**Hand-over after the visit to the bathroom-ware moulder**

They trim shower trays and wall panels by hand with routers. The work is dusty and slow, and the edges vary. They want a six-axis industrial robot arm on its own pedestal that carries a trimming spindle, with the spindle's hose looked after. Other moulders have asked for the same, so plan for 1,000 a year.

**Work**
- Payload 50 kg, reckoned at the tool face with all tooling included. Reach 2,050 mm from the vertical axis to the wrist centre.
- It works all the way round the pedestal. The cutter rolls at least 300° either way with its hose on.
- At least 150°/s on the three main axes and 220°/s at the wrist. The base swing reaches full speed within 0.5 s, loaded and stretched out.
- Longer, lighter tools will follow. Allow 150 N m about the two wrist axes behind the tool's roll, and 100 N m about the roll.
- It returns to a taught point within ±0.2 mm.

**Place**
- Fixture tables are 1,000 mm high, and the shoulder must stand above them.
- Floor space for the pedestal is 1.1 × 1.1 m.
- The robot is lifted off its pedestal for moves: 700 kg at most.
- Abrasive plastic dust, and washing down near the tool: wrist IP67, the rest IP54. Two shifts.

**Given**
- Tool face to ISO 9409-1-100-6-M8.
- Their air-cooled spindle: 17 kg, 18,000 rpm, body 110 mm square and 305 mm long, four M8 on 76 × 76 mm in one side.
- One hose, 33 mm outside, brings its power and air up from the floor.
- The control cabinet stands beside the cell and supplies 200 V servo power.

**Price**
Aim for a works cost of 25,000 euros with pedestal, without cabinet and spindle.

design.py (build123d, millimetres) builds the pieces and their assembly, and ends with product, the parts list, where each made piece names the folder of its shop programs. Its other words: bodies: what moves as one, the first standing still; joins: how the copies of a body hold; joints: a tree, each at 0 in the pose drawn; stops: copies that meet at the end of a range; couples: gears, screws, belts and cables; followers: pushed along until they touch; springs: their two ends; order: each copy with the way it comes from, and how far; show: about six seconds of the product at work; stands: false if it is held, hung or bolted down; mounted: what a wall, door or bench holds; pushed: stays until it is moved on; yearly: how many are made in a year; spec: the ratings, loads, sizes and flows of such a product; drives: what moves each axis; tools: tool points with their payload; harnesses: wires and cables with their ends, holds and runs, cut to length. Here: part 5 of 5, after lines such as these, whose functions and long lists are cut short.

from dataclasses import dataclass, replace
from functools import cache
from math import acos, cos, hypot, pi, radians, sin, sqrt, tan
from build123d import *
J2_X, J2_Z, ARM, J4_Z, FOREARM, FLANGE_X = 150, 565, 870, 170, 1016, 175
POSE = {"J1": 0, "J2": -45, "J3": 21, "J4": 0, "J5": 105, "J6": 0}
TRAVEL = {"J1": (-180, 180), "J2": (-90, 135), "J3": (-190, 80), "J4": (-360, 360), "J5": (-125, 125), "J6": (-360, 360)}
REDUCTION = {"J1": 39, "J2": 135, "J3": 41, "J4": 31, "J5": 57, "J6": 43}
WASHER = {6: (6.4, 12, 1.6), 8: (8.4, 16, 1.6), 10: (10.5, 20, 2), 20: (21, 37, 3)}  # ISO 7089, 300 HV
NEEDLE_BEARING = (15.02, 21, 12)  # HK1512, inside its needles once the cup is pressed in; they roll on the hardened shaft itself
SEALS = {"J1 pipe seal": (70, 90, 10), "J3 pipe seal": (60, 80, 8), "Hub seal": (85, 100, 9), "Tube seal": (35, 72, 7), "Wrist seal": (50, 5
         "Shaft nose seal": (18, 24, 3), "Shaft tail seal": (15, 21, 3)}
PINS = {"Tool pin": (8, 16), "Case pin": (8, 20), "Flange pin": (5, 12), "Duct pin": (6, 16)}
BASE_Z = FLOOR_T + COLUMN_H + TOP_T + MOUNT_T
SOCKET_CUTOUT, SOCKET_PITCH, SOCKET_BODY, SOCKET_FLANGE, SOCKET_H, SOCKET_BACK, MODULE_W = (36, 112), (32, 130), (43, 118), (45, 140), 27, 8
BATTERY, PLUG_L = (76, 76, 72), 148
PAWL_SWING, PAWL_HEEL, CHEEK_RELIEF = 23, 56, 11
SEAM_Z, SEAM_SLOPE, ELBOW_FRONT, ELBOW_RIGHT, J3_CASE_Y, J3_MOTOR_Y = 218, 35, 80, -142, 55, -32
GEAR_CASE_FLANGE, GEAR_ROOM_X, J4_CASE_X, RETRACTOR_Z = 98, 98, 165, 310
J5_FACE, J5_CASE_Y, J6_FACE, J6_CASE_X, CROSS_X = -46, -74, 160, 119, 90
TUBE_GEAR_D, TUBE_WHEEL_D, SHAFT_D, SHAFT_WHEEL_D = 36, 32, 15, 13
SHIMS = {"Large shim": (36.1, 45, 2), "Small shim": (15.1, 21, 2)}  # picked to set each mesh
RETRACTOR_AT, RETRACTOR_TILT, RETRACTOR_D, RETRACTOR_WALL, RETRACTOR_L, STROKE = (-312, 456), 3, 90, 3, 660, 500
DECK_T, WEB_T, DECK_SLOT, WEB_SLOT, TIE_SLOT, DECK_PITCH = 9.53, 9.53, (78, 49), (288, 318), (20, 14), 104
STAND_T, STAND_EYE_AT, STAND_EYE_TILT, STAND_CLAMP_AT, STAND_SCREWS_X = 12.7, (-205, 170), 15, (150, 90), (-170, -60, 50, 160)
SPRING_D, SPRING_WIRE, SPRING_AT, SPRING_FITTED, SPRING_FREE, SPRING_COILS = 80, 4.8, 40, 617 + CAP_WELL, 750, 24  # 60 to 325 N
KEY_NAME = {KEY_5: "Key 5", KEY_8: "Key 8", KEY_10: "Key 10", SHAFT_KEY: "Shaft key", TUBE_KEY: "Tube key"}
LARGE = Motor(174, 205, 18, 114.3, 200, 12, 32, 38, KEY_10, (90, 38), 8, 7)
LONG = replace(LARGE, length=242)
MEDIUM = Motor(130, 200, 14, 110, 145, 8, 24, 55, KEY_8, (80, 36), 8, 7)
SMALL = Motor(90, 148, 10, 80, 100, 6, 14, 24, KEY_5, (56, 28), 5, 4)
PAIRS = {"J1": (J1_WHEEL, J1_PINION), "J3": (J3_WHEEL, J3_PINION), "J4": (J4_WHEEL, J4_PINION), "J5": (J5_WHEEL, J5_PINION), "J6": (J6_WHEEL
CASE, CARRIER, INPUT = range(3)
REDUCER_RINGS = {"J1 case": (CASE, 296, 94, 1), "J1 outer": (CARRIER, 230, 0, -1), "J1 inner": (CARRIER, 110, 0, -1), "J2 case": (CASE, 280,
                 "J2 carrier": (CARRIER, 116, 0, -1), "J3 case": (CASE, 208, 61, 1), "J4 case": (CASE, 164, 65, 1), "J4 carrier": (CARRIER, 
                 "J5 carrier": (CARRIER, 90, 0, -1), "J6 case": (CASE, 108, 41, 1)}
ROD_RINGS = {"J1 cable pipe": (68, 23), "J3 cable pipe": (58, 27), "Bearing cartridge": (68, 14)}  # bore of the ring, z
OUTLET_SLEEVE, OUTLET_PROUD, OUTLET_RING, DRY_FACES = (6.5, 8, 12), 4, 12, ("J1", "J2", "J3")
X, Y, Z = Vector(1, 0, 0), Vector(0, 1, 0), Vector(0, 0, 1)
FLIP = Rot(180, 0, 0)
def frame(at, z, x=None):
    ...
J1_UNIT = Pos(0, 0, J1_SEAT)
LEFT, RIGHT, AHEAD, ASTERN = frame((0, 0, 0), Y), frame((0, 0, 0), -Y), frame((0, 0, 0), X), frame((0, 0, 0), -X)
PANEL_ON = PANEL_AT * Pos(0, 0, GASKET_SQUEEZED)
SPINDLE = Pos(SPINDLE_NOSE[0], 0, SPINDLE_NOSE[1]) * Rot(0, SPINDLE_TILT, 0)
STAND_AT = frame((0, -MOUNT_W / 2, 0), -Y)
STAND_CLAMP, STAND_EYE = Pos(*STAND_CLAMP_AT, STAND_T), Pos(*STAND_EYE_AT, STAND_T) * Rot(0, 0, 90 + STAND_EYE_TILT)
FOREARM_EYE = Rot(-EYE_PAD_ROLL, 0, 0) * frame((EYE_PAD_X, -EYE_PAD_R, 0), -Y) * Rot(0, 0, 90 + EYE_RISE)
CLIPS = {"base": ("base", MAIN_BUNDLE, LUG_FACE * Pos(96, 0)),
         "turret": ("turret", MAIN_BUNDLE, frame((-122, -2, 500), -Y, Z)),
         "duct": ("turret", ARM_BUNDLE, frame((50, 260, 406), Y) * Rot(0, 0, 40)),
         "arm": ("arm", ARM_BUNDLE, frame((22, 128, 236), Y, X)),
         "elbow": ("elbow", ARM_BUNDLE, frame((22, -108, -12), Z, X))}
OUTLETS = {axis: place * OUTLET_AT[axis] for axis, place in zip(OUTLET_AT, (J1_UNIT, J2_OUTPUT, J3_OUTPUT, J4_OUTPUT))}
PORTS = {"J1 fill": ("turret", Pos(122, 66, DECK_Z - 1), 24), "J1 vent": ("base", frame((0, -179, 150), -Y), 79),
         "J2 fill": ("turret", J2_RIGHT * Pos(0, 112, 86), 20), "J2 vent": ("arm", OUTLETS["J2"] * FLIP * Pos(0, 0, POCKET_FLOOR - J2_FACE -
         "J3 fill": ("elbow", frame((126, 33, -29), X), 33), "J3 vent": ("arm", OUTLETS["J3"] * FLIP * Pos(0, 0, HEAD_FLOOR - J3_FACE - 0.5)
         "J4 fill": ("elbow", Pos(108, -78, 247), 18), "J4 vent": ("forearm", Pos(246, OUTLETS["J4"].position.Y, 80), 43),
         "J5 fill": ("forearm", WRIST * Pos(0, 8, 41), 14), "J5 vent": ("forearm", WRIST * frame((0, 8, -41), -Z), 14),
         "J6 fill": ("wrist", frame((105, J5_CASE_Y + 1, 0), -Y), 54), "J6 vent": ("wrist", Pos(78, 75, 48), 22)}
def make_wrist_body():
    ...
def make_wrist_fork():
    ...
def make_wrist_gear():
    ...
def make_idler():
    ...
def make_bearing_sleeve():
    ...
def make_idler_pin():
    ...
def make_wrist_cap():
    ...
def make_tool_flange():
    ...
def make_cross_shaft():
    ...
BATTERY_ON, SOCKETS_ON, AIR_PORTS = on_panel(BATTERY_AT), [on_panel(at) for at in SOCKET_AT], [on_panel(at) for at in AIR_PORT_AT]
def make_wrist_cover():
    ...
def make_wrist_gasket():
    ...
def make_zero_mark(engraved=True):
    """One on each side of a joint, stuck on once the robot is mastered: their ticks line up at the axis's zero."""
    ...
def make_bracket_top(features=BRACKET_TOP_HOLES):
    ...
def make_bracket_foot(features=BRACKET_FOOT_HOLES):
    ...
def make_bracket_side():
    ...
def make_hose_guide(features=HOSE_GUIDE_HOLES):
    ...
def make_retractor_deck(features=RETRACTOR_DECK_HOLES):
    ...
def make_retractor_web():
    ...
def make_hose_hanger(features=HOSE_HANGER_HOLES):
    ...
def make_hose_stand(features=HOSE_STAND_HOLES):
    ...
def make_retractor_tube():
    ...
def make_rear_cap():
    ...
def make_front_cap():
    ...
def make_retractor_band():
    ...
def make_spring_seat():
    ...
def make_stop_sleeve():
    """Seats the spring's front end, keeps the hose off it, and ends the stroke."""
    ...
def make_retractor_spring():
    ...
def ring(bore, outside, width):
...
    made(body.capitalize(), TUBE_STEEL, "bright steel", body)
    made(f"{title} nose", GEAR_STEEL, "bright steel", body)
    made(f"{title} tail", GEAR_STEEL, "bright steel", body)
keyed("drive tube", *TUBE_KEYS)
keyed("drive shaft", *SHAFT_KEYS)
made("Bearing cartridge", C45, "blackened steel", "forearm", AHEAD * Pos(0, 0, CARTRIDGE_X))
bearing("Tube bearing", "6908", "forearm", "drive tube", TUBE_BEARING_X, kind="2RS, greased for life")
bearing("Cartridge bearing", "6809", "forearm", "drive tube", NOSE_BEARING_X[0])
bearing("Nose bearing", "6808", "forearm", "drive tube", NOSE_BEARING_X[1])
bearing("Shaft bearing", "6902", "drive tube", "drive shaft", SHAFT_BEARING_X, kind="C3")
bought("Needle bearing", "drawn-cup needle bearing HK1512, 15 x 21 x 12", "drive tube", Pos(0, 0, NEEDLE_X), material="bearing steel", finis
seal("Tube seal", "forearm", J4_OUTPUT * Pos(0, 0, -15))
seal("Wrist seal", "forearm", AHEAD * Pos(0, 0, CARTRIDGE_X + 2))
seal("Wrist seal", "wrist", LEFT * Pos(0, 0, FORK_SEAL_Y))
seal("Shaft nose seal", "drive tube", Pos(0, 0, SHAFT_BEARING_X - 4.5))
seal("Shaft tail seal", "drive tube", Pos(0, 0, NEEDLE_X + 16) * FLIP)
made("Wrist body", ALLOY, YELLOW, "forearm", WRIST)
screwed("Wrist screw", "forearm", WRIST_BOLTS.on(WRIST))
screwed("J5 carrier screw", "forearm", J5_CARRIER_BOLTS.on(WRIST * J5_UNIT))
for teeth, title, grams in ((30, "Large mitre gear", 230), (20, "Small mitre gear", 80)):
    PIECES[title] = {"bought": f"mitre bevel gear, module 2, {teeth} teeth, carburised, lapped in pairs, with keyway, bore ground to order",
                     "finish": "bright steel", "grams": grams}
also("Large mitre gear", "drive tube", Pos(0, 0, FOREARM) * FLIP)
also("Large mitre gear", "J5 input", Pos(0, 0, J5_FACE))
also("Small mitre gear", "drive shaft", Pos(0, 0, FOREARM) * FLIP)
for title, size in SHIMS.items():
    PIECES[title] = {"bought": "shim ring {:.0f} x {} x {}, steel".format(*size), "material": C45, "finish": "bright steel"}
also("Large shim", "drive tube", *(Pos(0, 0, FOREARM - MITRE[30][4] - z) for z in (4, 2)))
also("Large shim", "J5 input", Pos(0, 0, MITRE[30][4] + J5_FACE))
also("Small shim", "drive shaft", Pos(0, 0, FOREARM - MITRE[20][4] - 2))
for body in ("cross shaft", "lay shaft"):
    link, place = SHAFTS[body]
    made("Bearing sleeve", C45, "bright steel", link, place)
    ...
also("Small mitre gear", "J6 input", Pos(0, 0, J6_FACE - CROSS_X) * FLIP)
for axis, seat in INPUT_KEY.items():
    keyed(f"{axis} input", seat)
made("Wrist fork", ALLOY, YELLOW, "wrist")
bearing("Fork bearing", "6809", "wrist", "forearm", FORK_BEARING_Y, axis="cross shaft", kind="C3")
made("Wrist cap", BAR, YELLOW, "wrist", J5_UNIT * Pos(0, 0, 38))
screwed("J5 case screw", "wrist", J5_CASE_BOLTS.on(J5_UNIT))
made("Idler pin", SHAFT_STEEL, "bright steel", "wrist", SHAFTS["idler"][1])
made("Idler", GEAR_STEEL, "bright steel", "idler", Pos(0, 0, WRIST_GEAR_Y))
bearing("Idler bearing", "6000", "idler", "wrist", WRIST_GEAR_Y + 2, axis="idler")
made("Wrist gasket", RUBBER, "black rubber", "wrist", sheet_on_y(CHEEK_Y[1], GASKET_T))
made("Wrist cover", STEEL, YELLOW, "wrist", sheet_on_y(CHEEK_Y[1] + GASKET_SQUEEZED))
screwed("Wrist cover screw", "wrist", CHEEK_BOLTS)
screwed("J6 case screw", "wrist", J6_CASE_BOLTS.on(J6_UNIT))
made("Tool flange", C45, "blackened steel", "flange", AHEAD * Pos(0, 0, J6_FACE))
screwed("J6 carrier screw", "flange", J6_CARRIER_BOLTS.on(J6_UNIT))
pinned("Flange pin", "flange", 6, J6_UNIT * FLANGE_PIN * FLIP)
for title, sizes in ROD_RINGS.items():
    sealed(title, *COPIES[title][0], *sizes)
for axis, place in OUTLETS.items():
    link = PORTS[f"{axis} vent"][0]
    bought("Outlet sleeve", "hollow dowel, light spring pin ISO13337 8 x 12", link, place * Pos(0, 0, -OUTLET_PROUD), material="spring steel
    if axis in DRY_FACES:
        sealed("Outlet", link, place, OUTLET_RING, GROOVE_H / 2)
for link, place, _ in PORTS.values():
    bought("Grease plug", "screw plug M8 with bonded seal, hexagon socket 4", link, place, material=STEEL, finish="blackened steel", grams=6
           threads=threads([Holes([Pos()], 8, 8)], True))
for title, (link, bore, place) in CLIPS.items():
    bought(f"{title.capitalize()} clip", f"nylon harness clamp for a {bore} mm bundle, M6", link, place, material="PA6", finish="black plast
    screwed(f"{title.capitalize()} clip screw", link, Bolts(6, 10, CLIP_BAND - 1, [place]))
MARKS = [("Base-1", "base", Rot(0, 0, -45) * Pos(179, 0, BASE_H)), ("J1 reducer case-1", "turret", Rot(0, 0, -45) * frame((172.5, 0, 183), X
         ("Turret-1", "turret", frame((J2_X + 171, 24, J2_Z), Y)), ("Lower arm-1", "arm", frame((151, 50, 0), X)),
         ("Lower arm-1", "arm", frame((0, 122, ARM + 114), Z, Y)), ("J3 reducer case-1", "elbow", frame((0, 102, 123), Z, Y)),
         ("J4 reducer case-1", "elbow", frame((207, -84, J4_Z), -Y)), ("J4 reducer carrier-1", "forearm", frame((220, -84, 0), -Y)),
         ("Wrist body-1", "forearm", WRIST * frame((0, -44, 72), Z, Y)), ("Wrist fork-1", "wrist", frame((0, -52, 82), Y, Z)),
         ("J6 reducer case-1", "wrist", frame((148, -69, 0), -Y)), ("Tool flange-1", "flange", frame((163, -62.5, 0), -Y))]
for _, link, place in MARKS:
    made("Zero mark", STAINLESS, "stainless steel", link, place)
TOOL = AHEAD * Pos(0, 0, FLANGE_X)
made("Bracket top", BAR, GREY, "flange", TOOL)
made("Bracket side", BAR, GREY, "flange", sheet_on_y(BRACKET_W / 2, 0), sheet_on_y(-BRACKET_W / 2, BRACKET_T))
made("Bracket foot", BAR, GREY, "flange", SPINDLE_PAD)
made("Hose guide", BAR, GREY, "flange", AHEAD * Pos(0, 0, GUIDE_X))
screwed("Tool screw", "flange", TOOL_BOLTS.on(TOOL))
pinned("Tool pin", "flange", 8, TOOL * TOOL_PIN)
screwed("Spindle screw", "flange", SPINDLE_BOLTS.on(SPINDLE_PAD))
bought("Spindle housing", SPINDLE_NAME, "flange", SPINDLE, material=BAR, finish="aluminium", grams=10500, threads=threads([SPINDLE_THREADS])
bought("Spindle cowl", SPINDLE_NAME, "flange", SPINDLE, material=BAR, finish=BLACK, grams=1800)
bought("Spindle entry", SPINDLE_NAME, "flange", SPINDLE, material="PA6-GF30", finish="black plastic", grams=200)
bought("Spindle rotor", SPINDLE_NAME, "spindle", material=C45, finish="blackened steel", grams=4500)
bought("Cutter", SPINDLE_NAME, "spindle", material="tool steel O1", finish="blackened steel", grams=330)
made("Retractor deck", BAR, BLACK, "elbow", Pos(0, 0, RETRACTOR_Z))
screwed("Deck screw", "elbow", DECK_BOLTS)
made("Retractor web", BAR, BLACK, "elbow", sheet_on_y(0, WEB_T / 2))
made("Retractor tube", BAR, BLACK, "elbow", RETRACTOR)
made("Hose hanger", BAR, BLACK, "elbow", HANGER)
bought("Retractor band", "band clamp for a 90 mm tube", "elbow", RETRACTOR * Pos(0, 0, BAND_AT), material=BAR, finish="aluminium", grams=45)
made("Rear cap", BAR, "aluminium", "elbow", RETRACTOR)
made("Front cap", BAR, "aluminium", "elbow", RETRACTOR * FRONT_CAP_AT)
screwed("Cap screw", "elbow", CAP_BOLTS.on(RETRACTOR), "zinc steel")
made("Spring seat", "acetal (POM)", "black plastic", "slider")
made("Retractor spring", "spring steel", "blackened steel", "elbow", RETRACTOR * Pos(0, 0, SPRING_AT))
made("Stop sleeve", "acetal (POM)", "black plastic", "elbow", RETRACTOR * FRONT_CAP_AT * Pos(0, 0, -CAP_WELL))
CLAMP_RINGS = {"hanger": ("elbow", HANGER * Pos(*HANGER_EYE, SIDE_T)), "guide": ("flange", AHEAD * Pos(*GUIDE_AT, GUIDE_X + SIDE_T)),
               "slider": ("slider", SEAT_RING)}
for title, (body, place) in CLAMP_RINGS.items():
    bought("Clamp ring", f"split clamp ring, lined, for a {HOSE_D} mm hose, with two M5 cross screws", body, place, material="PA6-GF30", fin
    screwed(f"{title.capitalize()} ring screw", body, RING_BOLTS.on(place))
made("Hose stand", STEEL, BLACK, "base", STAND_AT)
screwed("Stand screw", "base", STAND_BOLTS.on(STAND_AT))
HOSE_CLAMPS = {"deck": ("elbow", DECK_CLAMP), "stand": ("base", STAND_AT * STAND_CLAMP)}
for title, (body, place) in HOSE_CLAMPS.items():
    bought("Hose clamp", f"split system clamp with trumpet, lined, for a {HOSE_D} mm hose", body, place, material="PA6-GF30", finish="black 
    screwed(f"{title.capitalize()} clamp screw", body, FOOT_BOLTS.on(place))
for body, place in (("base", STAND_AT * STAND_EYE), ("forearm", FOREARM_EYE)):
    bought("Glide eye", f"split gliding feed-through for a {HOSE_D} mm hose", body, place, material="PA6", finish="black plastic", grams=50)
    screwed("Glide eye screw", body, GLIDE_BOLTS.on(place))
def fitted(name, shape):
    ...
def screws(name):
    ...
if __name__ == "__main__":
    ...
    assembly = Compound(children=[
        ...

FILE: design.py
        *fitted("Cartridge bearing inner", bearing_ring("6809", inner=True)),  # Cartridge bearing inner
        *fitted("Nose bearing outer", bearing_ring("6808", inner=False)),  # Nose bearing outer
        *fitted("Nose bearing inner", bearing_ring("6808", inner=True)),  # Nose bearing inner
        *fitted("Shaft bearing outer", bearing_ring("6902", inner=False)),  # Shaft bearing outer
        *fitted("Shaft bearing inner", bearing_ring("6902", inner=True)),  # Shaft bearing inner
        *fitted("Needle bearing", ring(*NEEDLE_BEARING)),  # Needle bearing
        *fitted("Tube seal", lip_seal(*SEALS["Tube seal"])),  # Tube seal
        *fitted("Wrist seal", lip_seal(*SEALS["Wrist seal"])),  # Wrist seal
        *fitted("Shaft nose seal", lip_seal(*SEALS["Shaft nose seal"])),  # Shaft nose seal
        *fitted("Shaft tail seal", lip_seal(*SEALS["Shaft tail seal"])),  # Shaft tail seal
        *fitted("Wrist body", make_wrist_body()),  # Wrist body
        *screws("Wrist screw"),  # Wrist screw
        *fitted("Wrist washer", ring(*WASHER[10])),  # Wrist washer
        *screws("J5 carrier screw"),  # J5 carrier screw
        *fitted("J5 carrier washer", ring(*WASHER[6])),  # J5 carrier washer
        *fitted("Large mitre gear", mitre_gear(30)),  # Large mitre gear
        *fitted("Small mitre gear", mitre_gear(20)),  # Small mitre gear
        *fitted("Large shim", ring(*SHIMS["Large shim"])),  # Large shim
        *fitted("Small shim", ring(*SHIMS["Small shim"])),  # Small shim
        *fitted("Bearing sleeve", make_bearing_sleeve()),  # Bearing sleeve
        *fitted("Cross shaft", make_cross_shaft()),  # Cross shaft
        *fitted("Wrist gear", make_wrist_gear()),  # Wrist gear
        *fitted("Cross circlip", circlip(SHAFT_D)),  # Cross circlip
        *fitted("Cross bearing outer", bearing_ring("6002", inner=False)),  # Cross bearing outer
        *fitted("Cross bearing inner", bearing_ring("6002", inner=True)),  # Cross bearing inner
        *fitted("Wrist fork", make_wrist_fork()),  # Wrist fork
        *fitted("Fork bearing outer", bearing_ring("6809", inner=False)),  # Fork bearing outer
        *fitted("Fork bearing inner", bearing_ring("6809", inner=True)),  # Fork bearing inner
        *fitted("Wrist cap", make_wrist_cap()),  # Wrist cap
        *screws("J5 case screw"),  # J5 case screw
        *fitted("Idler pin", make_idler_pin()),  # Idler pin
        *fitted("Idler", make_idler()),  # Idler
        *fitted("Idler bearing outer", bearing_ring("6000", inner=False)),  # Idler bearing outer
        *fitted("Idler bearing inner", bearing_ring("6000", inner=True)),  # Idler bearing inner
        *fitted("Wrist gasket", make_wrist_gasket()),  # Wrist gasket
        *fitted("Wrist cover", make_wrist_cover()),  # Wrist cover
        *screws("Wrist cover screw"),  # Wrist cover screw
        *screws("J6 case screw"),  # J6 case screw
        *fitted("Tool flange", make_tool_flange()),  # Tool flange
        *fitted("Flange pin", dowel(*PINS["Flange pin"])),  # Flange pin
        *screws("J6 carrier screw"),  # J6 carrier screw
        *fitted("J1 cable pipe O-ring", o_ring(ROD_RINGS["J1 cable pipe"][0], stretched=True)),  # J1 cable pipe O-ring
        *fitted("J3 cable pipe O-ring", o_ring(ROD_RINGS["J3 cable pipe"][0], stretched=True)),  # J3 cable pipe O-ring
        *fitted("Bearing cartridge O-ring", o_ring(ROD_RINGS["Bearing cartridge"][0], stretched=True)),  # Bearing cartridge O-ring
        *fitted("Outlet sleeve", ring(*OUTLET_SLEEVE)),  # Outlet sleeve
        *fitted("Outlet O-ring", o_ring(OUTLET_RING)),  # Outlet O-ring
        *fitted("Grease plug", screw_plug(8, 14, 3)),  # Grease plug
        *fitted("Zero mark", make_zero_mark()),  # Zero mark
        *fitted("Base clip", harness_clip(CLIPS["base"][1])),  # Base clip
        *screws("Base clip screw"),  # Base clip screw
        *fitted("Turret clip", harness_clip(CLIPS["turret"][1])),  # Turret clip
        *screws("Turret clip screw"),  # Turret clip screw
        *fitted("Duct clip", harness_clip(CLIPS["duct"][1])),  # Duct clip
        *screws("Duct clip screw"),  # Duct clip screw
        *fitted("Arm clip", harness_clip(CLIPS["arm"][1])),  # Arm clip
        *screws("Arm clip screw"),  # Arm clip screw
        *fitted("Elbow clip", harness_clip(CLIPS["elbow"][1])),  # Elbow clip
        *screws("Elbow clip screw"),  # Elbow clip screw
        *fitted("Bracket top", make_bracket_top()),  # Bracket top
        *fitted("Bracket side", make_bracket_side()),  # Bracket side
        *fitted("Bracket foot", make_bracket_foot()),  # Bracket foot
        *fitted("Hose guide", make_hose_guide()),  # Hose guide
        *screws("Tool screw"),  # Tool screw
        *fitted("Tool pin", dowel(*PINS["Tool pin"])),  # Tool pin
        *screws("Spindle screw"),  # Spindle screw
        *fitted("Spindle housing", make_spindle_housing()),  # Spindle housing
        *fitted("Spindle cowl", make_spindle_cowl()),  # Spindle cowl
        *fitted("Spindle entry", make_spindle_entry()),  # Spindle entry
        *fitted("Spindle rotor", make_spindle_rotor()),  # Spindle rotor
        *fitted("Cutter", make_cutter()),  # Cutter
        *fitted("Retractor deck", make_retractor_deck()),  # Retractor deck
        *screws("Deck screw"),  # Deck screw
        *fitted("Retractor web", make_retractor_web()),  # Retractor web
        *fitted("Retractor tube", make_retractor_tube()),  # Retractor tube
        *fitted("Hose hanger", make_hose_hanger()),  # Hose hanger
        *fitted("Retractor band", make_retractor_band()),  # Retractor band
        *fitted("Rear cap", make_rear_cap()),  # Rear cap
        *fitted("Front cap", make_front_cap()),  # Front cap
        *screws("Cap screw"),  # Cap screw
        *fitted("Spring seat", make_spring_seat()),  # Spring seat
        *fitted("Retractor spring", make_retractor_spring()),  # Retractor spring
        *fitted("Stop sleeve", make_stop_sleeve()),  # Stop sleeve
        *fitted("Clamp ring", make_clamp_ring()),  # Clamp ring
        *screws("Hanger ring screw"),  # Hanger ring screw
        *screws("Guide ring screw"),  # Guide ring screw
        *screws("Slider ring screw"),  # Slider ring screw
        *fitted("Hose stand", make_hose_stand()),  # Hose stand
        *screws("Stand screw"),  # Stand screw
        *fitted("Hose clamp", make_hose_clamp()),  # Hose clamp
        *screws("Deck clamp screw"),  # Deck clamp screw
        *screws("Stand clamp screw"),  # Stand clamp screw
        *fitted("Glide eye", make_glide_eye()),  # Glide eye
        *screws("Glide eye screw"),  # Glide eye screw
    ])


# ================================================================ how it moves, holds and goes together
def point(body, place):
    return list((BODY[body] * (place if isinstance(place, Location) else Pos(*place))).position)


def way(body, place, local=Z):
    """A direction of a link, or an axis of a place in it, in the axes of the product."""
    place, local = (place, local) if isinstance(place, Location) else (Pos(), Vector(place).normalized())
    return list((BODY[body] * place * Pos(local)).position - (BODY[body] * place).position)


def named(name, body=None):
    return [f"{name}-{k + 1}" for k, (on, _) in enumerate(COPIES[name]) if body in (None, on)]


def hinge(name, on, moves, place=Pos(), **more):
    return {"name": name, "type": "hinge", "on": on, "moves": moves, "at": point(moves, place), "axis": way(moves, place), **more}


AXES = [("J1", "base", "turret", J1_UNIT), ("J2", "turret", "arm", LEFT), ("J3", "arm", "elbow", LEFT * Pos(0, 0, J3_CASE_Y)),
        ("J4", "elbow", "forearm", AHEAD * Pos(0, 0, J4_CASE_X)), ("J5", "forearm", "wrist", LEFT), ("J6", "wrist", "flange", AHEAD * Pos(0, 0, J6_CASE_X))]
# The ranges are the bare robot's. With the arm laid back the retractor meets turret or base before J3's end, and the hose at the wrist
# is long enough for a full turn of J4 or of J6, not of both at once: the cell's soft limits keep out of these
# The hose that winds round forearm or wrist is drawn out of the retractor: all its stroke for a full turn, and 130 as the wrist folds up.
PAID_OUT = {axis: {"after": {"retractor": drawn}} for axis, drawn in (("J4", STROKE), ("J5", 130), ("J6", STROKE))}
JOINTS = [*(hinge(*axis, range=[end - POSE[axis[0]] for end in TRAVEL[axis[0]]], **PAID_OUT.get(axis[0], {})) for axis in AXES),
          *(hinge(name, link, name) for name, (link, _) in SHAFTS.items() if name not in ("slider", "pawl")),
          hinge("pawl", "turret", "pawl", range=[-PAWL_SWING, PAWL_SWING]),
          hinge("retractor", "elbow", "slider", type="slide", range=[0, STROKE], holds_by="load")]


def geared(follows, drive, ratio, follower, driver):
    return {"follows": follows, "drive": drive, "ratio": ratio, "between": named(follower, follows) + named(driver, drive)}


def reduced(axis, ratio, output):
    return {"follows": UNITS[axis][0][INPUT][0], "drive": axis, "ratio": ratio * REDUCTION[axis], "unit": True,
            "between": [f"{axis} reducer input-1", f"{axis} reducer {output}-1"]}


SPUR = {"J2": 1, **{axis: wheel_.teeth / pinion_.teeth for axis, (wheel_, pinion_) in PAIRS.items()}}
# The wrist's trains run through the joints before them: the controller adds J4 to the J5 motor's angle, and J4 and J5 to the J6 motor's.
COUPLES = [*(reduced(axis, -1, "case" if axis == "J5" else "carrier") for axis in UNITS),
           geared("J1 rotor", "J1 input", SPUR["J1"], "J1 pinion", "J1 centre gear"),
           geared("J3 rotor", "J3 input", SPUR["J3"], "J3 pinion", "J3 centre gear"),
           geared("J4 rotor", "J4 input", SPUR["J4"], "J4 pinion", "J4 wheel"),
           geared("drive tube", "J5 input", 1, "Large mitre gear", "Large mitre gear"),
           geared("J5 rotor", "drive tube", -SPUR["J5"], "J5 pinion", "J5 wheel"),
           geared("lay shaft", "J6 input", 1, "Small mitre gear", "Small mitre gear"),
           geared("idler", "lay shaft", -1, "Idler", "Wrist gear"),
           geared("cross shaft", "idler", -1, "Wrist gear", "Idler"),
           geared("drive shaft", "cross shaft", 1, "Small mitre gear", "Small mitre gear"),
           geared("J6 rotor", "drive shaft", -SPUR["J6"], "J6 pinion", "J6 wheel")]
SPEED, EFFICIENCY = {"J1": 175, "J2": 175, "J3": 175, "J4": 250, "J5": 250, "J6": 355}, 0.8


def drive(axis):
    rated, peak = (round(torque * SPUR[axis] * REDUCTION[axis] * EFFICIENCY) for torque in MOTOR_TORQUE[MOTORS[axis][0]])
    rating = UNITS[axis][2]
    return {"joint": axis, "by": [f"{axis} motor-1", f"{axis} rotor-1"], "rated": min(rated, rating), "peak": min(peak, 2.5 * rating), "speed": SPEED[axis],
            "brake": True, **({"with": {"J5": "J4", "J6": "J5"}[axis]} if axis in ("J5", "J6") else {})}  # the J6 motor turns with J4 too


def joined(how, host, *guests):
    return [[guest, host, how] for guest in guests]


JOINS = [*joined("weld", "Column-1", "Floor plate-1", "Top plate-1", *named("Gusset")),  # MAG fillets
         *joined("weld", "Floor plate-1", *named("Gusset")), *joined("weld", "Top plate-1", *named("Gusset")),
         *(join for side in named("Bracket side") for join in joined("weld", side, "Bracket top-1", "Bracket foot-1", "Hose guide-1")),
         *joined("weld", "Retractor web-1", "Retractor deck-1", "Retractor tube-1"), *joined("weld", "Retractor tube-1", "Hose hanger-1"),  # TIG fillets
         *joined("weld", "Drive tube-1", "Tube nose-1", "Tube tail-1"), *joined("weld", "Drive shaft-1", "Shaft nose-1", "Shaft tail-1"),  # flush orbital TIG seams
         *joined("clamp", "Retractor tube-1", "Retractor band-1"), *joined("press", "Base-1", *named("Hole plug")),
         # Outer rings sit in H7 seats with retaining compound. The tube's rear bearing slides in the forearm, and the shaft's tail in its bearing.
         *joined("glue", "Turret-1", "J1 bearing outer-1"), *joined("glue", "Elbow housing-1", "J3 bearing outer-1"),
         *joined("glue", "Gear case-1", "Tail bearing outer-1"), *joined("glue", "Tube nose-1", "Shaft bearing outer-1"),
         *joined("glue", "Bearing cartridge-1", "Cartridge bearing outer-1", "Nose bearing outer-1"),
         *joined("glue", "Bearing sleeve-1", *named("Cross bearing outer", "forearm")), *joined("glue", "Bearing sleeve-2", *named("Cross bearing outer", "wrist")),
         *joined("glue", "Wrist fork-1", "Fork bearing outer-1"), *joined("glue", "Idler-1", "Idler bearing outer-1"),
         # The centre gears slide onto ground pilots, and their screws carry the torque; the other gears are keyed.
         # Their bearings slide up to a shoulder, with retaining compound against creep, so that no press bears on a reducer.
         *joined("glue", "J1 reducer input-1", "J1 bearing inner-1"), *joined("glue", "J3 reducer input-1", "J3 bearing inner-1"),
         *joined("press", "Turret-1", "J1 pipe seal-1"), *joined("press", "Elbow housing-1", "J3 pipe seal-1"),
         *joined("press", "J4 reducer input-1", "J4 wheel-1"), *joined("press", "Bearing cartridge-1", "Wrist seal-1"),
         *joined("press", "Forearm-1", "Tube seal-1"), *joined("press", "Elbow housing-1", "Case pin-1", "Diamond pin-1"),
         *joined("press", "Tube nose-1", "Large mitre gear-1", "Cartridge bearing inner-1", "Nose bearing inner-1", "Shaft nose seal-1"),
         *joined("press", "Tube tail-1", "Tube bearing inner-1", "Needle bearing-1", "Shaft tail seal-1"),
         *joined("press", "Shaft nose-1", "Small mitre gear-1", "Shaft bearing inner-1"),
         # Gears that go on a shaft which is already in its bearings slide over the key, with retaining compound against play, and have a circlip.
         *joined("glue", "Tube tail-1", "J5 wheel-1"), *joined("glue", "Shaft tail-1", "J6 wheel-1"),
         *joined("glue", "Cross shaft-1", "Wrist gear-1"), *joined("glue", "Cross shaft-2", "Wrist gear-2"),
         # The mitres on the reducers' inputs slide on likewise, without a circlip: their mates shut them in, and the thrust of the mesh seats them.
         *joined("glue", "J5 reducer input-1", "Large mitre gear-2"), *joined("glue", "J6 reducer input-1", "Small mitre gear-4"),
         *joined("press", "Bearing sleeve-1", "Wrist body-1", "Fork bearing inner-1"), *joined("press", "Wrist fork-1", "Bearing sleeve-2", "Idler pin-1", "Wrist seal-2"),
         *joined("press", "Cross shaft-1", "Small mitre gear-2", *named("Cross bearing inner", "cross shaft")),
         *joined("press", "Cross shaft-2", "Small mitre gear-3", *named("Cross bearing inner", "lay shaft")),
         *joined("press", "Idler pin-1", "Idler bearing inner-1"), *joined("press", "Tool flange-1", "Tool pin-1"), *joined("press", "J6 reducer carrier-1", "Flange pin-1"),
         *joined("press", "Base-1", "Stop post-1"), *joined("press", "Cable duct-1", "Duct bush-1"), *joined("press", "Lower arm-1", "Hub seal-1"),
         *joined("press", "Turret-1", *named("Duct pin")), *([sleeve, f"{axis} reducer carrier-1", "press"] for sleeve, axis in zip(named("Outlet sleeve"), OUTLETS)),
         *joined("glue", "Turret-1", "Foot seal-1"), *joined("glue", "Gear case-1", "Hood seal-1"),
         *([mark, host, "glue"] for mark, (host, *_) in zip(named("Zero mark"), MARKS)),
         *joined("snap", "Elbow cover-1", "Cover plug-1")]


def put(copy, side=0, travel=0, *others):
    """A step of the order. side: 1 or -1 along the copy's own z, or a direction of its link."""
    name, _, number = copy.rpartition("-")
    body, place = COPIES[name][int(number) - 1]
    step = {"put": [copy, *others]}
    if travel:
        step.update({"from": way(body, place, Z * side) if isinstance(side, int) else way(body, side), "travel": travel})
    return step


def each(name, side, travel, body=None):
    return [put(copy, side, travel) for copy in named(name, body)]


def tighten(name):
    """Screws of reducers, gears and motors are class 12.9, with thread locker that also seals; in and on aluminium they get the torque of class 8.8."""
    first, *others = named(name)
    return put(first, 1, SCREWS[name].length + 2, *others)


def aside(title, steps, lead, side, travel):
    """Built on the bench, then brought in the way that its leading copy comes."""
    return [{"group": title, "steps": steps}, {**put(lead, side, travel), "put": [f"@{title}"]}]


def unit(axis):
    return [{"put": [f"{axis} reducer {part}-1" for part in ("case", "carrier", "input")]},
            *(put(f"{name} O-ring-1", side or 1, 100) for name, (*_, side) in REDUCER_RINGS.items() if name.startswith(axis)),
            *(put(copy, -1, 15) for name in ("Outlet sleeve", "Outlet O-ring") for copy, at in zip(named(name), OUTLETS) if at == axis)]


def ringed(name):
    return [put(f"{name}-1"), put(f"{name} O-ring-1", 1, 190)]


def motor_steps(axis):
    steps = [{"put": [f"{axis} {part}-1" for part in ("motor", "rotor", "encoder")]}, put(f"{axis} motor O-ring-1", 1, 70),
             *each(KEY_NAME[MOTORS[axis][0].key], 1, 20, f"{axis} rotor")]
    if axis != "J2":
        steps += [put(f"{axis} pinion-1", 1, 70), put(f"{axis} end washer-1", 1, 60), put(f"{axis} end screw-1", 1, 70)]
    return [*aside(f"{axis} servo", steps, f"{axis} motor-1", -1, 90), tighten(f"{axis} motor screw")]


def plugs(axis):
    return [put(copy, 1, 12) for copy, port in zip(named("Grease plug"), PORTS) if port.startswith(axis)]


def clip_steps(title):
    return [put(f"{title} clip-1", 1, 30), tighten(f"{title} clip screw")]


def earth_steps(screw, k):
    return [put(f"Earth washer-{k}", 1, 10), tighten(screw)]


def sleeve_steps(k, body):
    """Without the spur gear, so that the ram can bear on the sleeve's end."""
    bearings = [(f"Cross bearing outer-{n}", f"Cross bearing inner-{n}") for n in (2 * k - 1, 2 * k)]
    return [put(f"Bearing sleeve-{k}"), put(bearings[0][0], -1, 20, bearings[0][1]), put(f"Cross shaft-{k}", 1, 60), put(bearings[1][0], 1, 30, bearings[1][1]),
            *(put(shim, side, 25) for shim, side in zip(named("Small shim", body), (-1, 1))),
            *each("Shaft key", 1, 30, body), put(f"Small mitre gear-{k + 1}", -1, 20)]


def ring_pair(name, k, side, travel):
    return put(f"{name} outer-{k}", side, travel, f"{name} inner-{k}")


def through_fork(copy, where):
    """In sideways between the fork's cheeks, and down its hole. The fork still turns on the reducer's case, and is swung aside for the driver."""
    x, _, z = (BODY["wrist"].inverse() * BODY[where[0]] * where[1]).position
    return {"put": [copy], "path": [[35 * v for v in way(*where)], [130 * v for v in way("wrist", (min(x, 0.67 * abs(z)), 0, z))]]}


def shaft_steps(title):
    return [put(f"Drive {title.lower()}-1"), put(f"{title} nose-1", 1, 15), put(f"{title} tail-1", -1, 15)]


# Bearings and mitre gears are pressed on at the bench, while the far end of tube and shaft can be backed up.
DRIVE_LINE = [*shaft_steps("Tube"), ring_pair("Cartridge bearing", 1, 1, 145), *aside("cartridge", ringed("Bearing cartridge"), "Bearing cartridge-1", 1, 155),
              ring_pair("Nose bearing", 1, 1, 40), put("Wrist seal-1", -1, 740), ring_pair("Tube bearing", 1, -1, 150),
              *each("Large shim", 1, 30, "drive tube"), put("Tube key-2", 1, 30), put("Large mitre gear-1", -1, 30),
              *aside("inner shaft", shaft_steps("Shaft"), "Drive shaft-1", 1, 910), put("Shaft tail seal-1", 1, 70), put("Needle bearing-1", -1, 65),
              put("Shaft nose seal-1", 1, 35), ring_pair("Shaft bearing", 1, 1, 30), *each("Small shim", 1, 25, "drive shaft"),
              {"put": ["Shaft key-2"], "path": [[4 * v for v in way("drive shaft", X)], [30 * v for v in way("drive shaft", Z)]]}, put("Small mitre gear-1", -1, 20)]
WRIST_UNIT = [put("Wrist body-1"), *plugs("J5"), *aside("drive line", DRIVE_LINE, "Bearing cartridge-1", -1, 180), put("Wrist fork-1", X, 200), *plugs("J6"),
              *aside("J5 unit", [*unit("J5"), *each("Large shim", -1, 30, "J5 input"),
                                 {"put": named("Tube key", "J5 input"), "path": [[3.5 * v for v in way("J5 input", X)], [-30 * v for v in way("J5 input", Z)]]},
                                 put("Large mitre gear-2", -1, 30)], "J5 reducer case-1", 1, 70),
              *(step for name in ("J5 carrier washer", "J5 carrier screw") for step in map(through_fork, named(name), COPIES[name])),
              *aside("cross drive", sleeve_steps(1, "cross shaft"), "Bearing sleeve-1", 1, 80), put("Wrist seal-2", 1, 40), ring_pair("Fork bearing", 1, 1, 35),
              # The fork floats on the reducer's case until its own bearing has centred it; only then are the case's screws driven.
              put("Wrist cap-1", 1, 25), tighten("J5 case screw"),
              *aside("lay drive", sleeve_steps(2, "lay shaft"), "Bearing sleeve-2", 1, 80), put("Idler pin-1", 1, 35),
              *each("Wrist gear", 1, 25), *each("Cross circlip", 1, 10),
              *aside("idler wheel", [put("Idler-1"), ring_pair("Idler bearing", 1, 1, 15)], "Idler-1", 1, 25),
              put("Wrist gasket-1", Y, 15), put("Wrist cover-1", Y, 15), tighten("Wrist cover screw"),
              # The flange's pin is pressed in first, while an anvil still reaches the carrier through the case's bore.
              *aside("J6 unit", [*unit("J6"), put("Flange pin-1", 1, 15), *each("Shaft key", 1, 10, "J6 input"), put("Small mitre gear-4", -1, 20)],
                     "J6 reducer case-1", -1, 50),
              tighten("J6 case screw"), put("Tool flange-1", 1, 15), tighten("J6 carrier screw")]
UPPER_ARM = [*WRIST_UNIT, put("Forearm-1", -X, 780), *plugs("J4 vent"), *each("Wrist washer", 1, 10), *each("Wrist screw", 1, 42), put("Tube seal-1", 1, 180),
             *aside("J4 unit", [*unit("J4"), *each("Tube key", 1, 20, "J4 input"), put("J4 wheel-1", 1, 20)], "J4 reducer case-1", 1, 160),
             *each("J4 carrier washer", 1, 10), *each("J4 carrier screw", 1, 77), put("Tube key-1", 1, 20), put("J5 wheel-1", -1, 50), put("J5 circlip-1", -1, 35),
             put("Shaft key-1", 1, 20), put("J6 wheel-1", -1, 30), put("J6 circlip-1", -1, 20)]
ROBOT = [put("Base-1"), *clip_steps("Base"), *each("Eye bolt", Z, 37), tighten("Blanking screw"), *each("Hole plug", 1, 40),
         *plugs("J1 vent"), *earth_steps("Earth screw", 1), *earth_steps("Base earth screw", 2),
         *aside("J1 pipe", ringed("J1 cable pipe"), "J1 cable pipe-1", Z, 30), tighten("J1 pipe screw"),
         put("Stop post-1", 1, 45),
         # The reducer goes into the upturned turret, and the base onto both: all their screws are driven from below.
         *aside("waist", [put("Turret-1"), put("J1 pipe seal-1", -Z, 90), *clip_steps("Turret"), *each("Grease plug", 1, 12, "turret"),
                          *each("Duct pin", 1, 15), tighten("Spare screw"),
                          *aside("J1 unit", [*unit("J1"), put("J1 centre gear-1", 1, 80), tighten("J1 gear screw"), ring_pair("J1 bearing", 1, 1, 40)],
                                 "J1 reducer case-1", -1, 90), tighten("J1 case screw")], "Turret-1", Z, 200),
         tighten("J1 carrier screw"), put("Stop pawl-1", 1, 40), put("Stop screw-1", 1, 60), put("Foot seal-1", 1, 15), *motor_steps("J1"),

         *aside("J2 unit", unit("J2"), "J2 reducer case-1", -1, 170), tighten("J2 case screw"), *each("J2 buffer", 1, 18),
         put("Stop pad-1", 1, 20), tighten("Stop pad screw"),
         put("Lid gasket-1", Y, 10), put("Turret lid-1", Y, 10), tighten("Lid screw"),
         put("Lower arm-1", Y, 250), tighten("J2 outer screw"), tighten("J2 inner screw"), *clip_steps("Arm"), *earth_steps("Arm earth screw", 3),
         *each("Grease plug", 1, 12, "arm"), *motor_steps("J2"),
         *aside("elbow joint", [put("Elbow housing-1"), put("J3 pipe seal-1", 1, 70), *clip_steps("Elbow"), *plugs("J3 fill"),
                                *aside("J3 unit", [*unit("J3"), put("J3 centre gear-1", 1, 40), tighten("J3 gear screw"), ring_pair("J3 bearing", 1, 1, 20)],
                                       "J3 reducer case-1", -1, 60), tighten("J3 case screw")], "Elbow housing-1", -Y, 60),
         tighten("J3 carrier screw"), *aside("J3 pipe", ringed("J3 cable pipe"), "J3 cable pipe-1", -1, 200), tighten("J3 pipe screw"), *motor_steps("J3"),
         put("Case pin-1", 1, 15), put("Diamond pin-1", 1, 15),
         *aside("wrist drives", [put("Gear case-1"), ring_pair("Tail bearing", 1, 1, 90), *plugs("J4 fill"), *each("Stop buffer", 1, 10),
                                 *motor_steps("J4")], "Gear case-1", X, 240), *each("Gear case washer", 1, 90), tighten("Gear case screw"),
         *each("Lug washer", 1, 25), tighten("Lug screw"),
         # One mesh is entered at a time, while its axis is rocked by hand.
         *aside("upper arm", UPPER_ARM, "Forearm-1", X, 100), *each("J4 case screw", 1, 32), *motor_steps("J5"), *motor_steps("J6"),
         put("Hub seal-1", Y, 15), *aside("duct", [put("Cable duct-1"), put("Duct bush-1", -Y, 15), *clip_steps("Duct")], "Cable duct-1", Y, 30), tighten("Duct screw"),
         put("Panel gasket-1", 1, 10),
         *aside("panel", [put("Connector panel-1"), put("Battery case-1", 1, 90), tighten("Battery screw"), *each("Air port plug", 1, 12),
                          *(put(socket, 1, 20, hood) for socket, hood in zip(named("Robot socket"), named("Controller plug"))),
                          tighten("Socket screw")], "Connector panel-1", 1, 90),  # the plugs are mated on site, not on the bench
         tighten("Panel screw"),
         put("Duct lid-1", Y, 40), tighten("Duct lid screw"), put("Shoulder cover-1", Y, 30), tighten("Shoulder screw"),
         put("Elbow gasket-1", Y, 20), put("Elbow cover-1", Y, 20), tighten("Elbow cover screw"), put("Cover plug-1", 1, 12),
         put("Turret hood-1", -Y, 340), tighten("Turret hood screw"), put("J3 motor cover-1", -Y, 140), tighten("Motor cover screw"),
         put("Hood seal-1", Z, 40), put("Elbow hood-1", 1, 120), tighten("Elbow hood screw"), *each("Zero mark", 1, 5)]
ORDER = [put("Floor plate-1"), put("Column-1", Z, 50), *each("Gusset", Z, 560), put("Top plate-1", Z, 50),
         put("Mounting plate-1", Z, 50), *each("Mount washer", 1, 35)[:4], tighten("Mount bolt"), *each("Mount washer", 1, 35)[4:], *each("Mount nut", 1, 40),
         *aside("robot", ROBOT, "Base-1", Z, 50), *each("Base washer", Z, 20), *each("Base bolt", Z, 62), put("Tool pin-1", 1, 15),
         *aside("bracket", [put("Bracket top-1"), *each("Bracket side", X, 20), put("Bracket foot-1", -1, 20), put("Hose guide-1", -Z, 20),
                            put("Clamp ring-2", 1, 25), tighten("Guide ring screw")], "Bracket top-1", 1, 30), tighten("Tool screw"),
         {**put("Bracket foot-1", -1, 40), "put": ["Spindle housing-1", "Spindle cowl-1", "Spindle entry-1", "Spindle rotor-1", "Cutter-1"]}, tighten("Spindle screw"),
         *aside("retractor", [put("Retractor deck-1"), put("Retractor web-1", Z, 20), put("Retractor tube-1", Z, 20),
                              put("Retractor band-1", -1, 330),  # it opens, and goes round the tube after welding and painting
                              put("Hose hanger-1", -Z, 10), put("Clamp ring-1", 1, 25), tighten("Hanger ring screw"), put("Rear cap-1", -1, 30),
                              put("Spring seat-1", 1, 680), put("Clamp ring-3", 1, 70), tighten("Slider ring screw"),
                              put("Retractor spring-1", 1, 680), put("Stop sleeve-1", -1, 150), put("Front cap-1", -1, 60), *each("Cap screw", 1, 12),
                              put("Hose clamp-1", 1, 10), *each("Deck clamp screw", 1, 18)], "Retractor deck-1", Z, 30), *each("Deck screw", 1, 27),
         put("Hose stand-1", 1, 20), tighten("Stand screw"),
         # Rings, clamps and eyes are split, and are closed round the hose as it is laid
         put("Hose clamp-2", 1, 20), tighten("Stand clamp screw"), *each("Glide eye", 1, 20), *each("Glide eye screw", 1, 70)]


# ================================================================ wiring
def plug(copy, by, body, place, **more):
    return {"on": copy, "by": by, "at": point(body, place), "out": way(body, place), "row": way(body, place, X), **more}


def earth(screw, out):
    """A ring terminal under a screw's washer, on metal that is masked from the paint."""
    (body, head), = COPIES[screw]
    return {"on": f"{screw}-1", "by": "ring M6", "at": point(body, head * Pos(0, 0, -SCREWS[screw].grip)), "out": way(body, out), "row": way(body, head)}


def hold(link, place, **more):
    return {"at": point(link, place), "along": way(link, place), **more}


def led(body, *points):
    return [point(body, p) for p in points]


# Of each size of motor: sealed power and encoder plugs, square millimetres, and the amps of its rated torque at 0.83 N m an amp.
LEADS = {LARGE: ("M40 6", "M12 8", 10, 27), LONG: ("M40 6", "M12 8", 16, 36), MEDIUM: ("M23 6", "M12 8", 4, 14.5),
         SMALL: ("M12 power 6", "M8 6", 0.75, 4.8)}
# The contacts of U, V, W, earth, brake plus and brake minus. Earth is the plug's own leading contact, which is bonded to its shell:
# the fourth of an M40 (marked U V W earth + -), the third of an M23 5+PE, the sixth of an M-coded M12 5+PE.
CONTACTS = {"M40 6": (1, 2, 3, 4, 5, 6), "M23 6": (1, 2, 6, 3, 4, 5), "M12 power 6": (1, 2, 3, 6, 4, 5)}
# Modules of the base's sockets: housing, first place of its six, modules, contacts in each, and a contact's amps and square millimetres.
INSERTS = {"large": (0, 0, 4, 2, 70, 16),  # J1 and J2
           "medium": (0, 5, 1, 4, 40, 6),  # J3, behind a blank module
           "small": (1, 0, 3, 8, 16, 4),  # J4 to J6 on 1 to 12, the brakes on 13 to 24
           "signal": (1, 3, 3, 25, 4, 0.5)}  # encoders on 1 to 36, the screens of their pairs on 37 to 54
FEEDS = {"J1": ("large", 1), "J2": ("large", 5), "J3": ("medium", 1), "J4": ("small", 1), "J5": ("small", 5), "J6": ("small", 9)}


def insert(housing, first, modules, contacts, amps, mm2):
    place = PANEL_ON * SOCKETS_ON[housing] * Pos(0, (first + modules / 2 - 3) * MODULE_W, -SOCKET_BACK) * FLIP
    return plug(named("Robot socket")[housing], f"heavy-duty {modules * contacts}", "base", place, amps=amps, mm2=mm2, keyed="coding pins")


ENDS = {**{title: insert(*row) for title, row in INSERTS.items()},
        "battery": plug("Battery case-1", "Micro-Fit 2x6", "base", PANEL_ON * BATTERY_ON * Pos(0, 0, -BATTERY[2]) * FLIP),
        "base earth": earth("Base earth screw", -Y), "arm earth": earth("Arm earth screw", Z)}
# Turret and elbow are earthed through their motors' cases; the lower arm lies between two bearings and has a wire of its own.
# The harness has no common jacket: fine-stranded 600 V wires and thin screened pairs lie loose and greased in a braid, and each twists by itself.
CORE = "{} mm2 {} PTFE flex"
CABLES, WIRES = [], [["PE", "base earth.1", "arm earth.1", CORE.format(4, "green-yellow")]]
for k, (axis, (motor, link, place)) in enumerate(MOTORS.items()):
    power_plug, encoder_plug, mm2, amps = LEADS[motor]
    ENDS[f"{axis} power"] = plug(f"{axis} motor-1", power_plug, link, place * motor_sockets(motor)[0], keyed="axis label and length")
    ENDS[f"{axis} signal"] = plug(f"{axis} encoder-1", encoder_plug, link, place * motor_sockets(motor)[1], keyed="axis label and length")
    cores = [(f"{axis} U", mm2, "brown", amps), (f"{axis} V", mm2, "black", amps), (f"{axis} W", mm2, "grey", amps), ("PE", mm2, "green-yellow", 0),
             (f"{axis} BRAKE+", 0.5, "red", 0.4), (f"{axis} BRAKE-", 0.5, "white", 0.4)]
    feed, first = FEEDS[axis]
    sources = [*(f"{feed}.{first + n}" for n in range(4)), *(f"small.{13 + 2 * k + n}" for n in range(2))]
    WIRES += [[net, source, f"{axis} power.{pin}", CORE.format(size, colour), load] for source, pin, (net, size, colour, load) in zip(sources, CONTACTS[power_plug], cores)]
    cores = [("+5V", "red", 0.1), ("0V", "black", 0.1), (f"{axis} DATA+", "white", 0.02), (f"{axis} DATA-", "green", 0.02), ("+6V", "orange", 0.01),
             ("BATTERY 0V", "grey", 0.01)]
    cores = [[net, str(6 * k + pin), str(pin), colour, load] for pin, (net, colour, load) in enumerate(cores, 1)]
    CABLES += [{"kind": "2x0.14 screened robot cable", "d": 2.6, "from": "signal", "to": f"{axis} signal", "cores": cores[n:n + 2]} for n in (0, 2, 4)]
    WIRES += [["+6V", f"battery.{k + 1}", f"signal.{6 * k + 5}", "AWG26 orange", 0.01], ["BATTERY 0V", f"battery.{k + 7}", f"signal.{6 * k + 6}", "AWG26 grey", 0.01]]

HOLDS = {**{title: hold(link, place * clip_centre(bore) * LEFT, by=f"{title.capitalize()} clip-1") for title, (link, bore, place) in CLIPS.items()},
         "panel fork": hold("base", frame((-150, -80, 92), X)),
         "wrist fork": hold("elbow", frame((-92, -108, 122), -X), body="elbow")}
# Each run over a joint is clamped on both sides, with the turn that leaves it untwisted at mid-travel. Degrees a metre each way, on the stretch along
# the axis alone, against what its thickest core bears: J1 180 on 0.36 m, 500 against 600; J2 113 on 0.15 m, 750 against 770; J3 135 on 0.26 m, 520 against 770.
OVER_JOINTS = [["base", 1075, *led("base", (-75, 185, 60), (-10, 205, 48), (70, 160, 40), (110, 70, 36), (90, -10, 36), (10, -4, 60), (0, 0, 160), (0, 0, 340),
                                   (-16, -10, 420)), "turret"],
               ["duct", 530, *led("turret", (90, 280, 488), (135, 282, 548), (150, 240, 565)), *led("arm", (0, 170, 0), (0, 132, 30), (0, 134, 110)), "arm"],
               ["arm", 888, *led("arm", (0, 146, 480), (0, 150, 700), (0, 170, 815), (0, 156, 860), (0, 100, ARM), (0, 0, ARM)), "elbow"]]
THROUGH_TUNNEL = ["turret", 700, *led("turret", (-190, -35, 440), (-185, -65, 385), (-130, -70, 368), (-92, -35, 369), (-80, 20, 368), (-72, 200, 368),
                                    (-40, 262, 362)), "duct"]
# A service loop lies behind the panel, which can be drawn 200 off the base with all its wires on.
BRANCHES = [["large", 98, "panel fork"], ["medium", 112, "panel fork"], ["small", 118, "panel fork"], ["signal", 124, "panel fork"],
            ["panel fork", 370, *led("base", (-95, -105, 80), (-45, -95, 62), (-45, -35, 50), (-90, 45, 62)), "base"],
            ["turret", 190, *led("turret", (-190, -28, 482), (-222, -66, 504)), "J1 power"],
            ["turret", 335, *led("turret", (-190, -26, 500), (-220, -80, 555), (-200, -180, 563)), "J1 signal"],
            ["turret", 565, *led("turret", (-192, -40, 462), (-208, -100, 440), (-184, -190, 415), (-140, -258, 405), (-60, -282, 400), (10, -272, 404)), "J2 power"],
            ["turret", 675, *led("turret", (-192, -40, 468), (-208, -100, 460), (-184, -190, 452), (-140, -258, 448), (-40, -288, 446), (70, -296, 448),
                               (125, -350, 448)), "J2 signal"],
            ["elbow", 185, *led("elbow", (4, -190, -10), (-20, -222, -6)), "J3 power"], ["elbow", 175, *led("elbow", (8, -200, 6)), "J3 signal"],
            ["elbow", 235, *led("elbow", (0, -152, 26), (-4, -124, 54), (-20, -104, 84), (-50, -106, 114)), "wrist fork"],
            ["wrist fork", 120, *led("elbow", (-150, -88, 133)), "J4 power"], ["wrist fork", 145, *led("elbow", (-156, -70, 130)), "J4 signal"],
            ["wrist fork", 135, *led("elbow", (-152, -82, 148)), "J5 power"], ["wrist fork", 125, *led("elbow", (-150, -96, 146)), "J5 signal"],
            ["wrist fork", 230, *led("elbow", (-158, -70, 144), (-154, 0, 182)), "J6 power"],
            ["wrist fork", 215, *led("elbow", (-160, -70, 152), (-156, -18, 188)), "J6 signal"]]
RUNS = [*({"via": via, "cover": "braid"} for via in (*OVER_JOINTS, THROUGH_TUNNEL)), *({"via": via, "cover": "ties"} for via in BRANCHES),
        {"via": ["battery", 170, *led("base", (-185, 50, 95), (-175, 15, 112), (-200, -14, 124)), "signal"], "cover": "sleeve"},
        ["base earth", 135, *led("base", (-86, 72, 122), (-94, 62, 95)), "base"],
        ["arm", 170, *led("arm", (20, 150, 290), (48, 145, 260), (40, 135, 215)), "arm earth"]]

DRESS_HOLDS = {**{title: hold(body, place * Pos(0, 0, 12), by=copy) for copy, (title, (body, place)) in zip(named("Clamp ring"), CLAMP_RINGS.items())},
               **{title: hold(body, place * CLAMP_EYE, by=copy) for copy, (title, (body, place)) in zip(named("Hose clamp"), HOSE_CLAMPS.items())},
               "web": hold("elbow", frame((WEB_SLOT[0], 0, 284), (0, 1, -0.2)), tie="Retractor web-1"),
               "tie": hold("elbow", frame((DECK_SLOT[0], 81, 328), (1, 0, -0.3)), tie="Retractor deck-1")}
# The hose glides through the eye on the stand: the arm draws on a spare loop before it, whose weight draws the hose back
# From the retractor it drops behind the forearm, and an eye there leads it over the wrist's flange, clear of the folding wrist, to the tool.
DRESS_RUNS = [["cabinet", 900, *led("base", (150, -560, -555), (150, -400, -470), (150, -353, -250)), "stand"],
              ["stand", 3285, *led("base", (160, -355, 185), (240, -370, 240), (320, -400, 170), (300, -430, 50), (170, -440, -20), (30, -410, 60), (-80, -360, 165),
                                   STAND_AT * STAND_EYE * GLIDE_EYE, (-325, -350, 125), (-415, -345, 30), (-495, -335, -45), (-595, -325, -70), (-685, -310, -20),
                                   (-735, -295, 110), (-770, -270, 480), (-775, -245, 935), (-755, -220, 1310)), "deck"],
              ["deck", 410, *led("elbow", (80, -100, 352), (220, -85, 318)), "web"],
              ["web", 260, *led("elbow", (255, 64, 272), (175, 82, 298)), "tie"],
              ["tie", 281, "hanger"],
              ["hanger", 1412, *led("elbow", (-317, 50, 310), (-396, 50, 202), (-450, 45, 110), (-540, 40, 12), (-660, 30, -7), (-744, 20, 81), (-738, 10, 218),
                                    (-648, 5, 330), (-494, 0, 414)), "slider"],
              ["slider", 1815, *led("forearm", (400, 0, 320), (480, -30, 285), (520, -65, 200), (545, -92, 95), (600, -105, 25), (680, -110, 5), FOREARM_EYE * GLIDE_EYE,
                                    (825, -58, 72), (880, -5, 82), (925, 58, 52), (918, 94, -15), (880, 104, -115)), "guide"],
              ["guide", 206, "spindle"]]
# Screened single cores bear the wrist's twist, which one thick motor cable would not.
SPINDLE_PHASES = [{"kind": "1x4 screened robot cable", "cores": [[f"SPINDLE {phase}", str(pin), str(pin), colour, 15]]}
                  for pin, (phase, colour) in enumerate(zip("UVW", ("brown", "black", "grey")), 1)]
SPINDLE_PAIRS = [{"kind": "2x0.5 screened robot cable", "cores": cores} for cores in (
    [["+24V", "5", "5", "red", 1], ["FAN 0V", "6", "6", "black", 1]], [["PTC A", "7", "7", "white", 0.01], ["PTC B", "8", "8", "green", 0.01]])]
# Air from the cell's valves, to the plug's pneumatic modules: seal air and chip blast, and three spare pairs for other tools
AIR_LINES = [{"kind": "black PU hose 8x5", "d": 8}] * 8
TOOL_CABLES = [{"from": "cabinet", "to": "spindle", **cable} for cable in (*SPINDLE_PHASES, *SPINDLE_PAIRS, *AIR_LINES)]


def cabinet(at, out):
    """Where a cable goes on to the controller."""
    return {"by": "open", "at": point("base", at), "out": way("base", out)}


# Supply rails, all but the 6 V from the controller's cabinet, which also holds their breakers and fuses, the stop button and the contactors that it opens:
#   200 V three-phase from six servo amplifiers, with earth: 27 A to J1, 36 A to J2, 14.5 A to J3, 4.8 A each to J4, J5 and J6.
#     Peaks of under a second are 61, 88, 35 and 11 A; each amplifier trips when the mean heating passes that of the rated current.
#   90 V DC from the brake outputs: 0.4 A to each spring brake, by two more wires to the motor's plug.
#   5 V DC from the axis card: 0.1 A to each encoder by one screened pair; its data return by a second.
#   6 V from the cells in the base: keeps each encoder's count while the power is off, by a third.
#   200 V three-phase from the spindle's inverter, 15 A, and 24 V DC, 1 A, for its fan, with the input of its thermistor: by the cables of the dress pack.
HARNESSES = [{"name": "Robot", "after": "@panel", "ends": ENDS, "holds": HOLDS, "runs": RUNS, "cables": CABLES, "wires": WIRES},
             # The clamps grip the smooth sleeve, which takes the retractor's pull.
             {"name": "Dress pack", "holds": DRESS_HOLDS,
              "ends": {"cabinet": cabinet((STAND_CLAMP_AT[0], -700, 40 - BASE_Z), Y),
                       "spindle": plug("Spindle housing-1", "heavy-duty 8", "flange", SPINDLE * SPINDLE_GLAND, drawn="Spindle entry-1", amps=16, fitted_in_place=True)},
              "runs": [{"via": via, "cover": "sleeve"} for via in DRESS_RUNS], "cables": TOOL_CABLES,
              "wires": [["PE", "cabinet.4", "spindle.4", "10 mm2 green-yellow flex"]]},
             {"name": "Controller cables",
              "ends": {"cabinet": cabinet((-900, -200, 20 - BASE_Z), X), "earth": earth("Earth screw", -Z),
                       **{end: plug(f"Robot socket-{k + 1}", f"heavy-duty {sum(row[2] * row[3] for row in INSERTS.values() if row[0] == k)}", "base",
                                    PANEL_ON * SOCKETS_ON[k] * Pos(0, 0, PLUG_L), drawn=f"Controller plug-{k + 1}", amps=ENDS[least]["amps"], keyed="coding pins")
                          for k, (end, least) in enumerate((("power", "medium"), ("control", "small")))}},
              "holds": {"fork": hold("base", frame((-680, -130, -170), -Z))},
              "runs": [["power", 400, "fork"], ["control", 415, "fork"], ["earth", 545, *led("base", (-325, -208, 25), (-400, -195, 5), (-600, -150, -50)), "fork"],
                       {"via": ["fork", 540, "cabinet"], "cover": "ties"}],
              "wires": [["PE", "cabinet.1", "earth.1", "10 mm2 green-yellow flex"]],
              "cables": [{"kind": "robot power cable", "d": 26, "from": "cabinet", "to": "power", "amps": LEADS[LONG][3]},
                         {"kind": "screened robot hybrid cable", "d": 21, "from": "cabinet", "to": "control", "amps": LEADS[SMALL][3]}]}]


def under_plug(port):
    link, place, _ = PORTS[port]
    return point(link, place * Pos(0, 0, -11))

product = {
    "name": "Six-axis industrial robot, 50 kg, with trimming spindle",
    "yearly": 1000,
    "pieces": PIECES,
    "bodies": {body: [copy for name in COPIES for copy in named(name, body)] for body in BODY},
    "joins": JOINS,
    "joints": JOINTS,
    "couples": COUPLES,
    "followers": [{"joint": "pawl", "between": ["Stop pawl-1", "Stop post-1"], "pushed": True}],
    "stops": [*({"joint": "pawl", "at": side * PAWL_SWING, "between": ["Stop pawl-1", "Turret-1"]} for side in (-1, 1)),
              {"joint": "retractor", "at": 0, "between": ["Spring seat-1", "Rear cap-1"]},
              {"joint": "retractor", "at": STROKE, "between": ["Spring seat-1", "Stop sleeve-1"]}],
    "springs": [{"copy": "Retractor spring-1", "from": ["elbow", point("slider", (0, 0, SPRING_AT + SPRING_FITTED))],
                 "to": ["slider", point("slider", (0, 0, SPRING_AT))]}],
    "drives": [*(drive(axis) for axis in UNITS), {"joint": "spindle", "by": ["Spindle housing-1", "Spindle rotor-1"], "rated": 2.1, "peak": 3, "speed": 108000}],
    # 50 kg at the flange: the 21 kg of spindle and bracket are part of it.
    "tools": [{"on": "Tool flange-1", "at": point("flange", TOOL), "payload_kg": 50}],
    "harnesses": HARNESSES,
    "order": ORDER,
    "show": [{"move": {"J1": 35, "J2": 50, "J3": -10, "J4": 20, "J5": -25, "J6": -30, "spindle": 1080}, "seconds": 1.5},
             {"move": {"J1": -35, "J2": 50, "J3": -10, "J4": -20, "J5": -25, "J6": 30, "spindle": 3240}, "seconds": 2},
             {"move": {"J1": -35, "J2": 65, "J3": 5, "J4": -45, "J5": -55, "J6": 60, "spindle": 4680}, "seconds": 1.2},
             {"move": {"J1": 0, "J2": 0, "J3": 0, "J4": 0, "J5": 0, "J6": 0, "spindle": 5400}, "seconds": 1.5}],
    "stands": False,
    "mounted": ["Floor plate-1"],
    "spec": {"volts": 200, "grams": 560000 + 345000 + 21000 + 6000,  # robot; pedestal and plate, tool and retractor are estimates
             "mates": [["Tool flange-1", "PCD 100"]], "loads": [{"on": "Tool flange-1", "newtons": 490}],
             "flows": [{"of": "grease", "bar": 0.3, "in": under_plug(f"{axis} fill"), "out": under_plug(f"{axis} vent")} for axis in UNITS]},
}
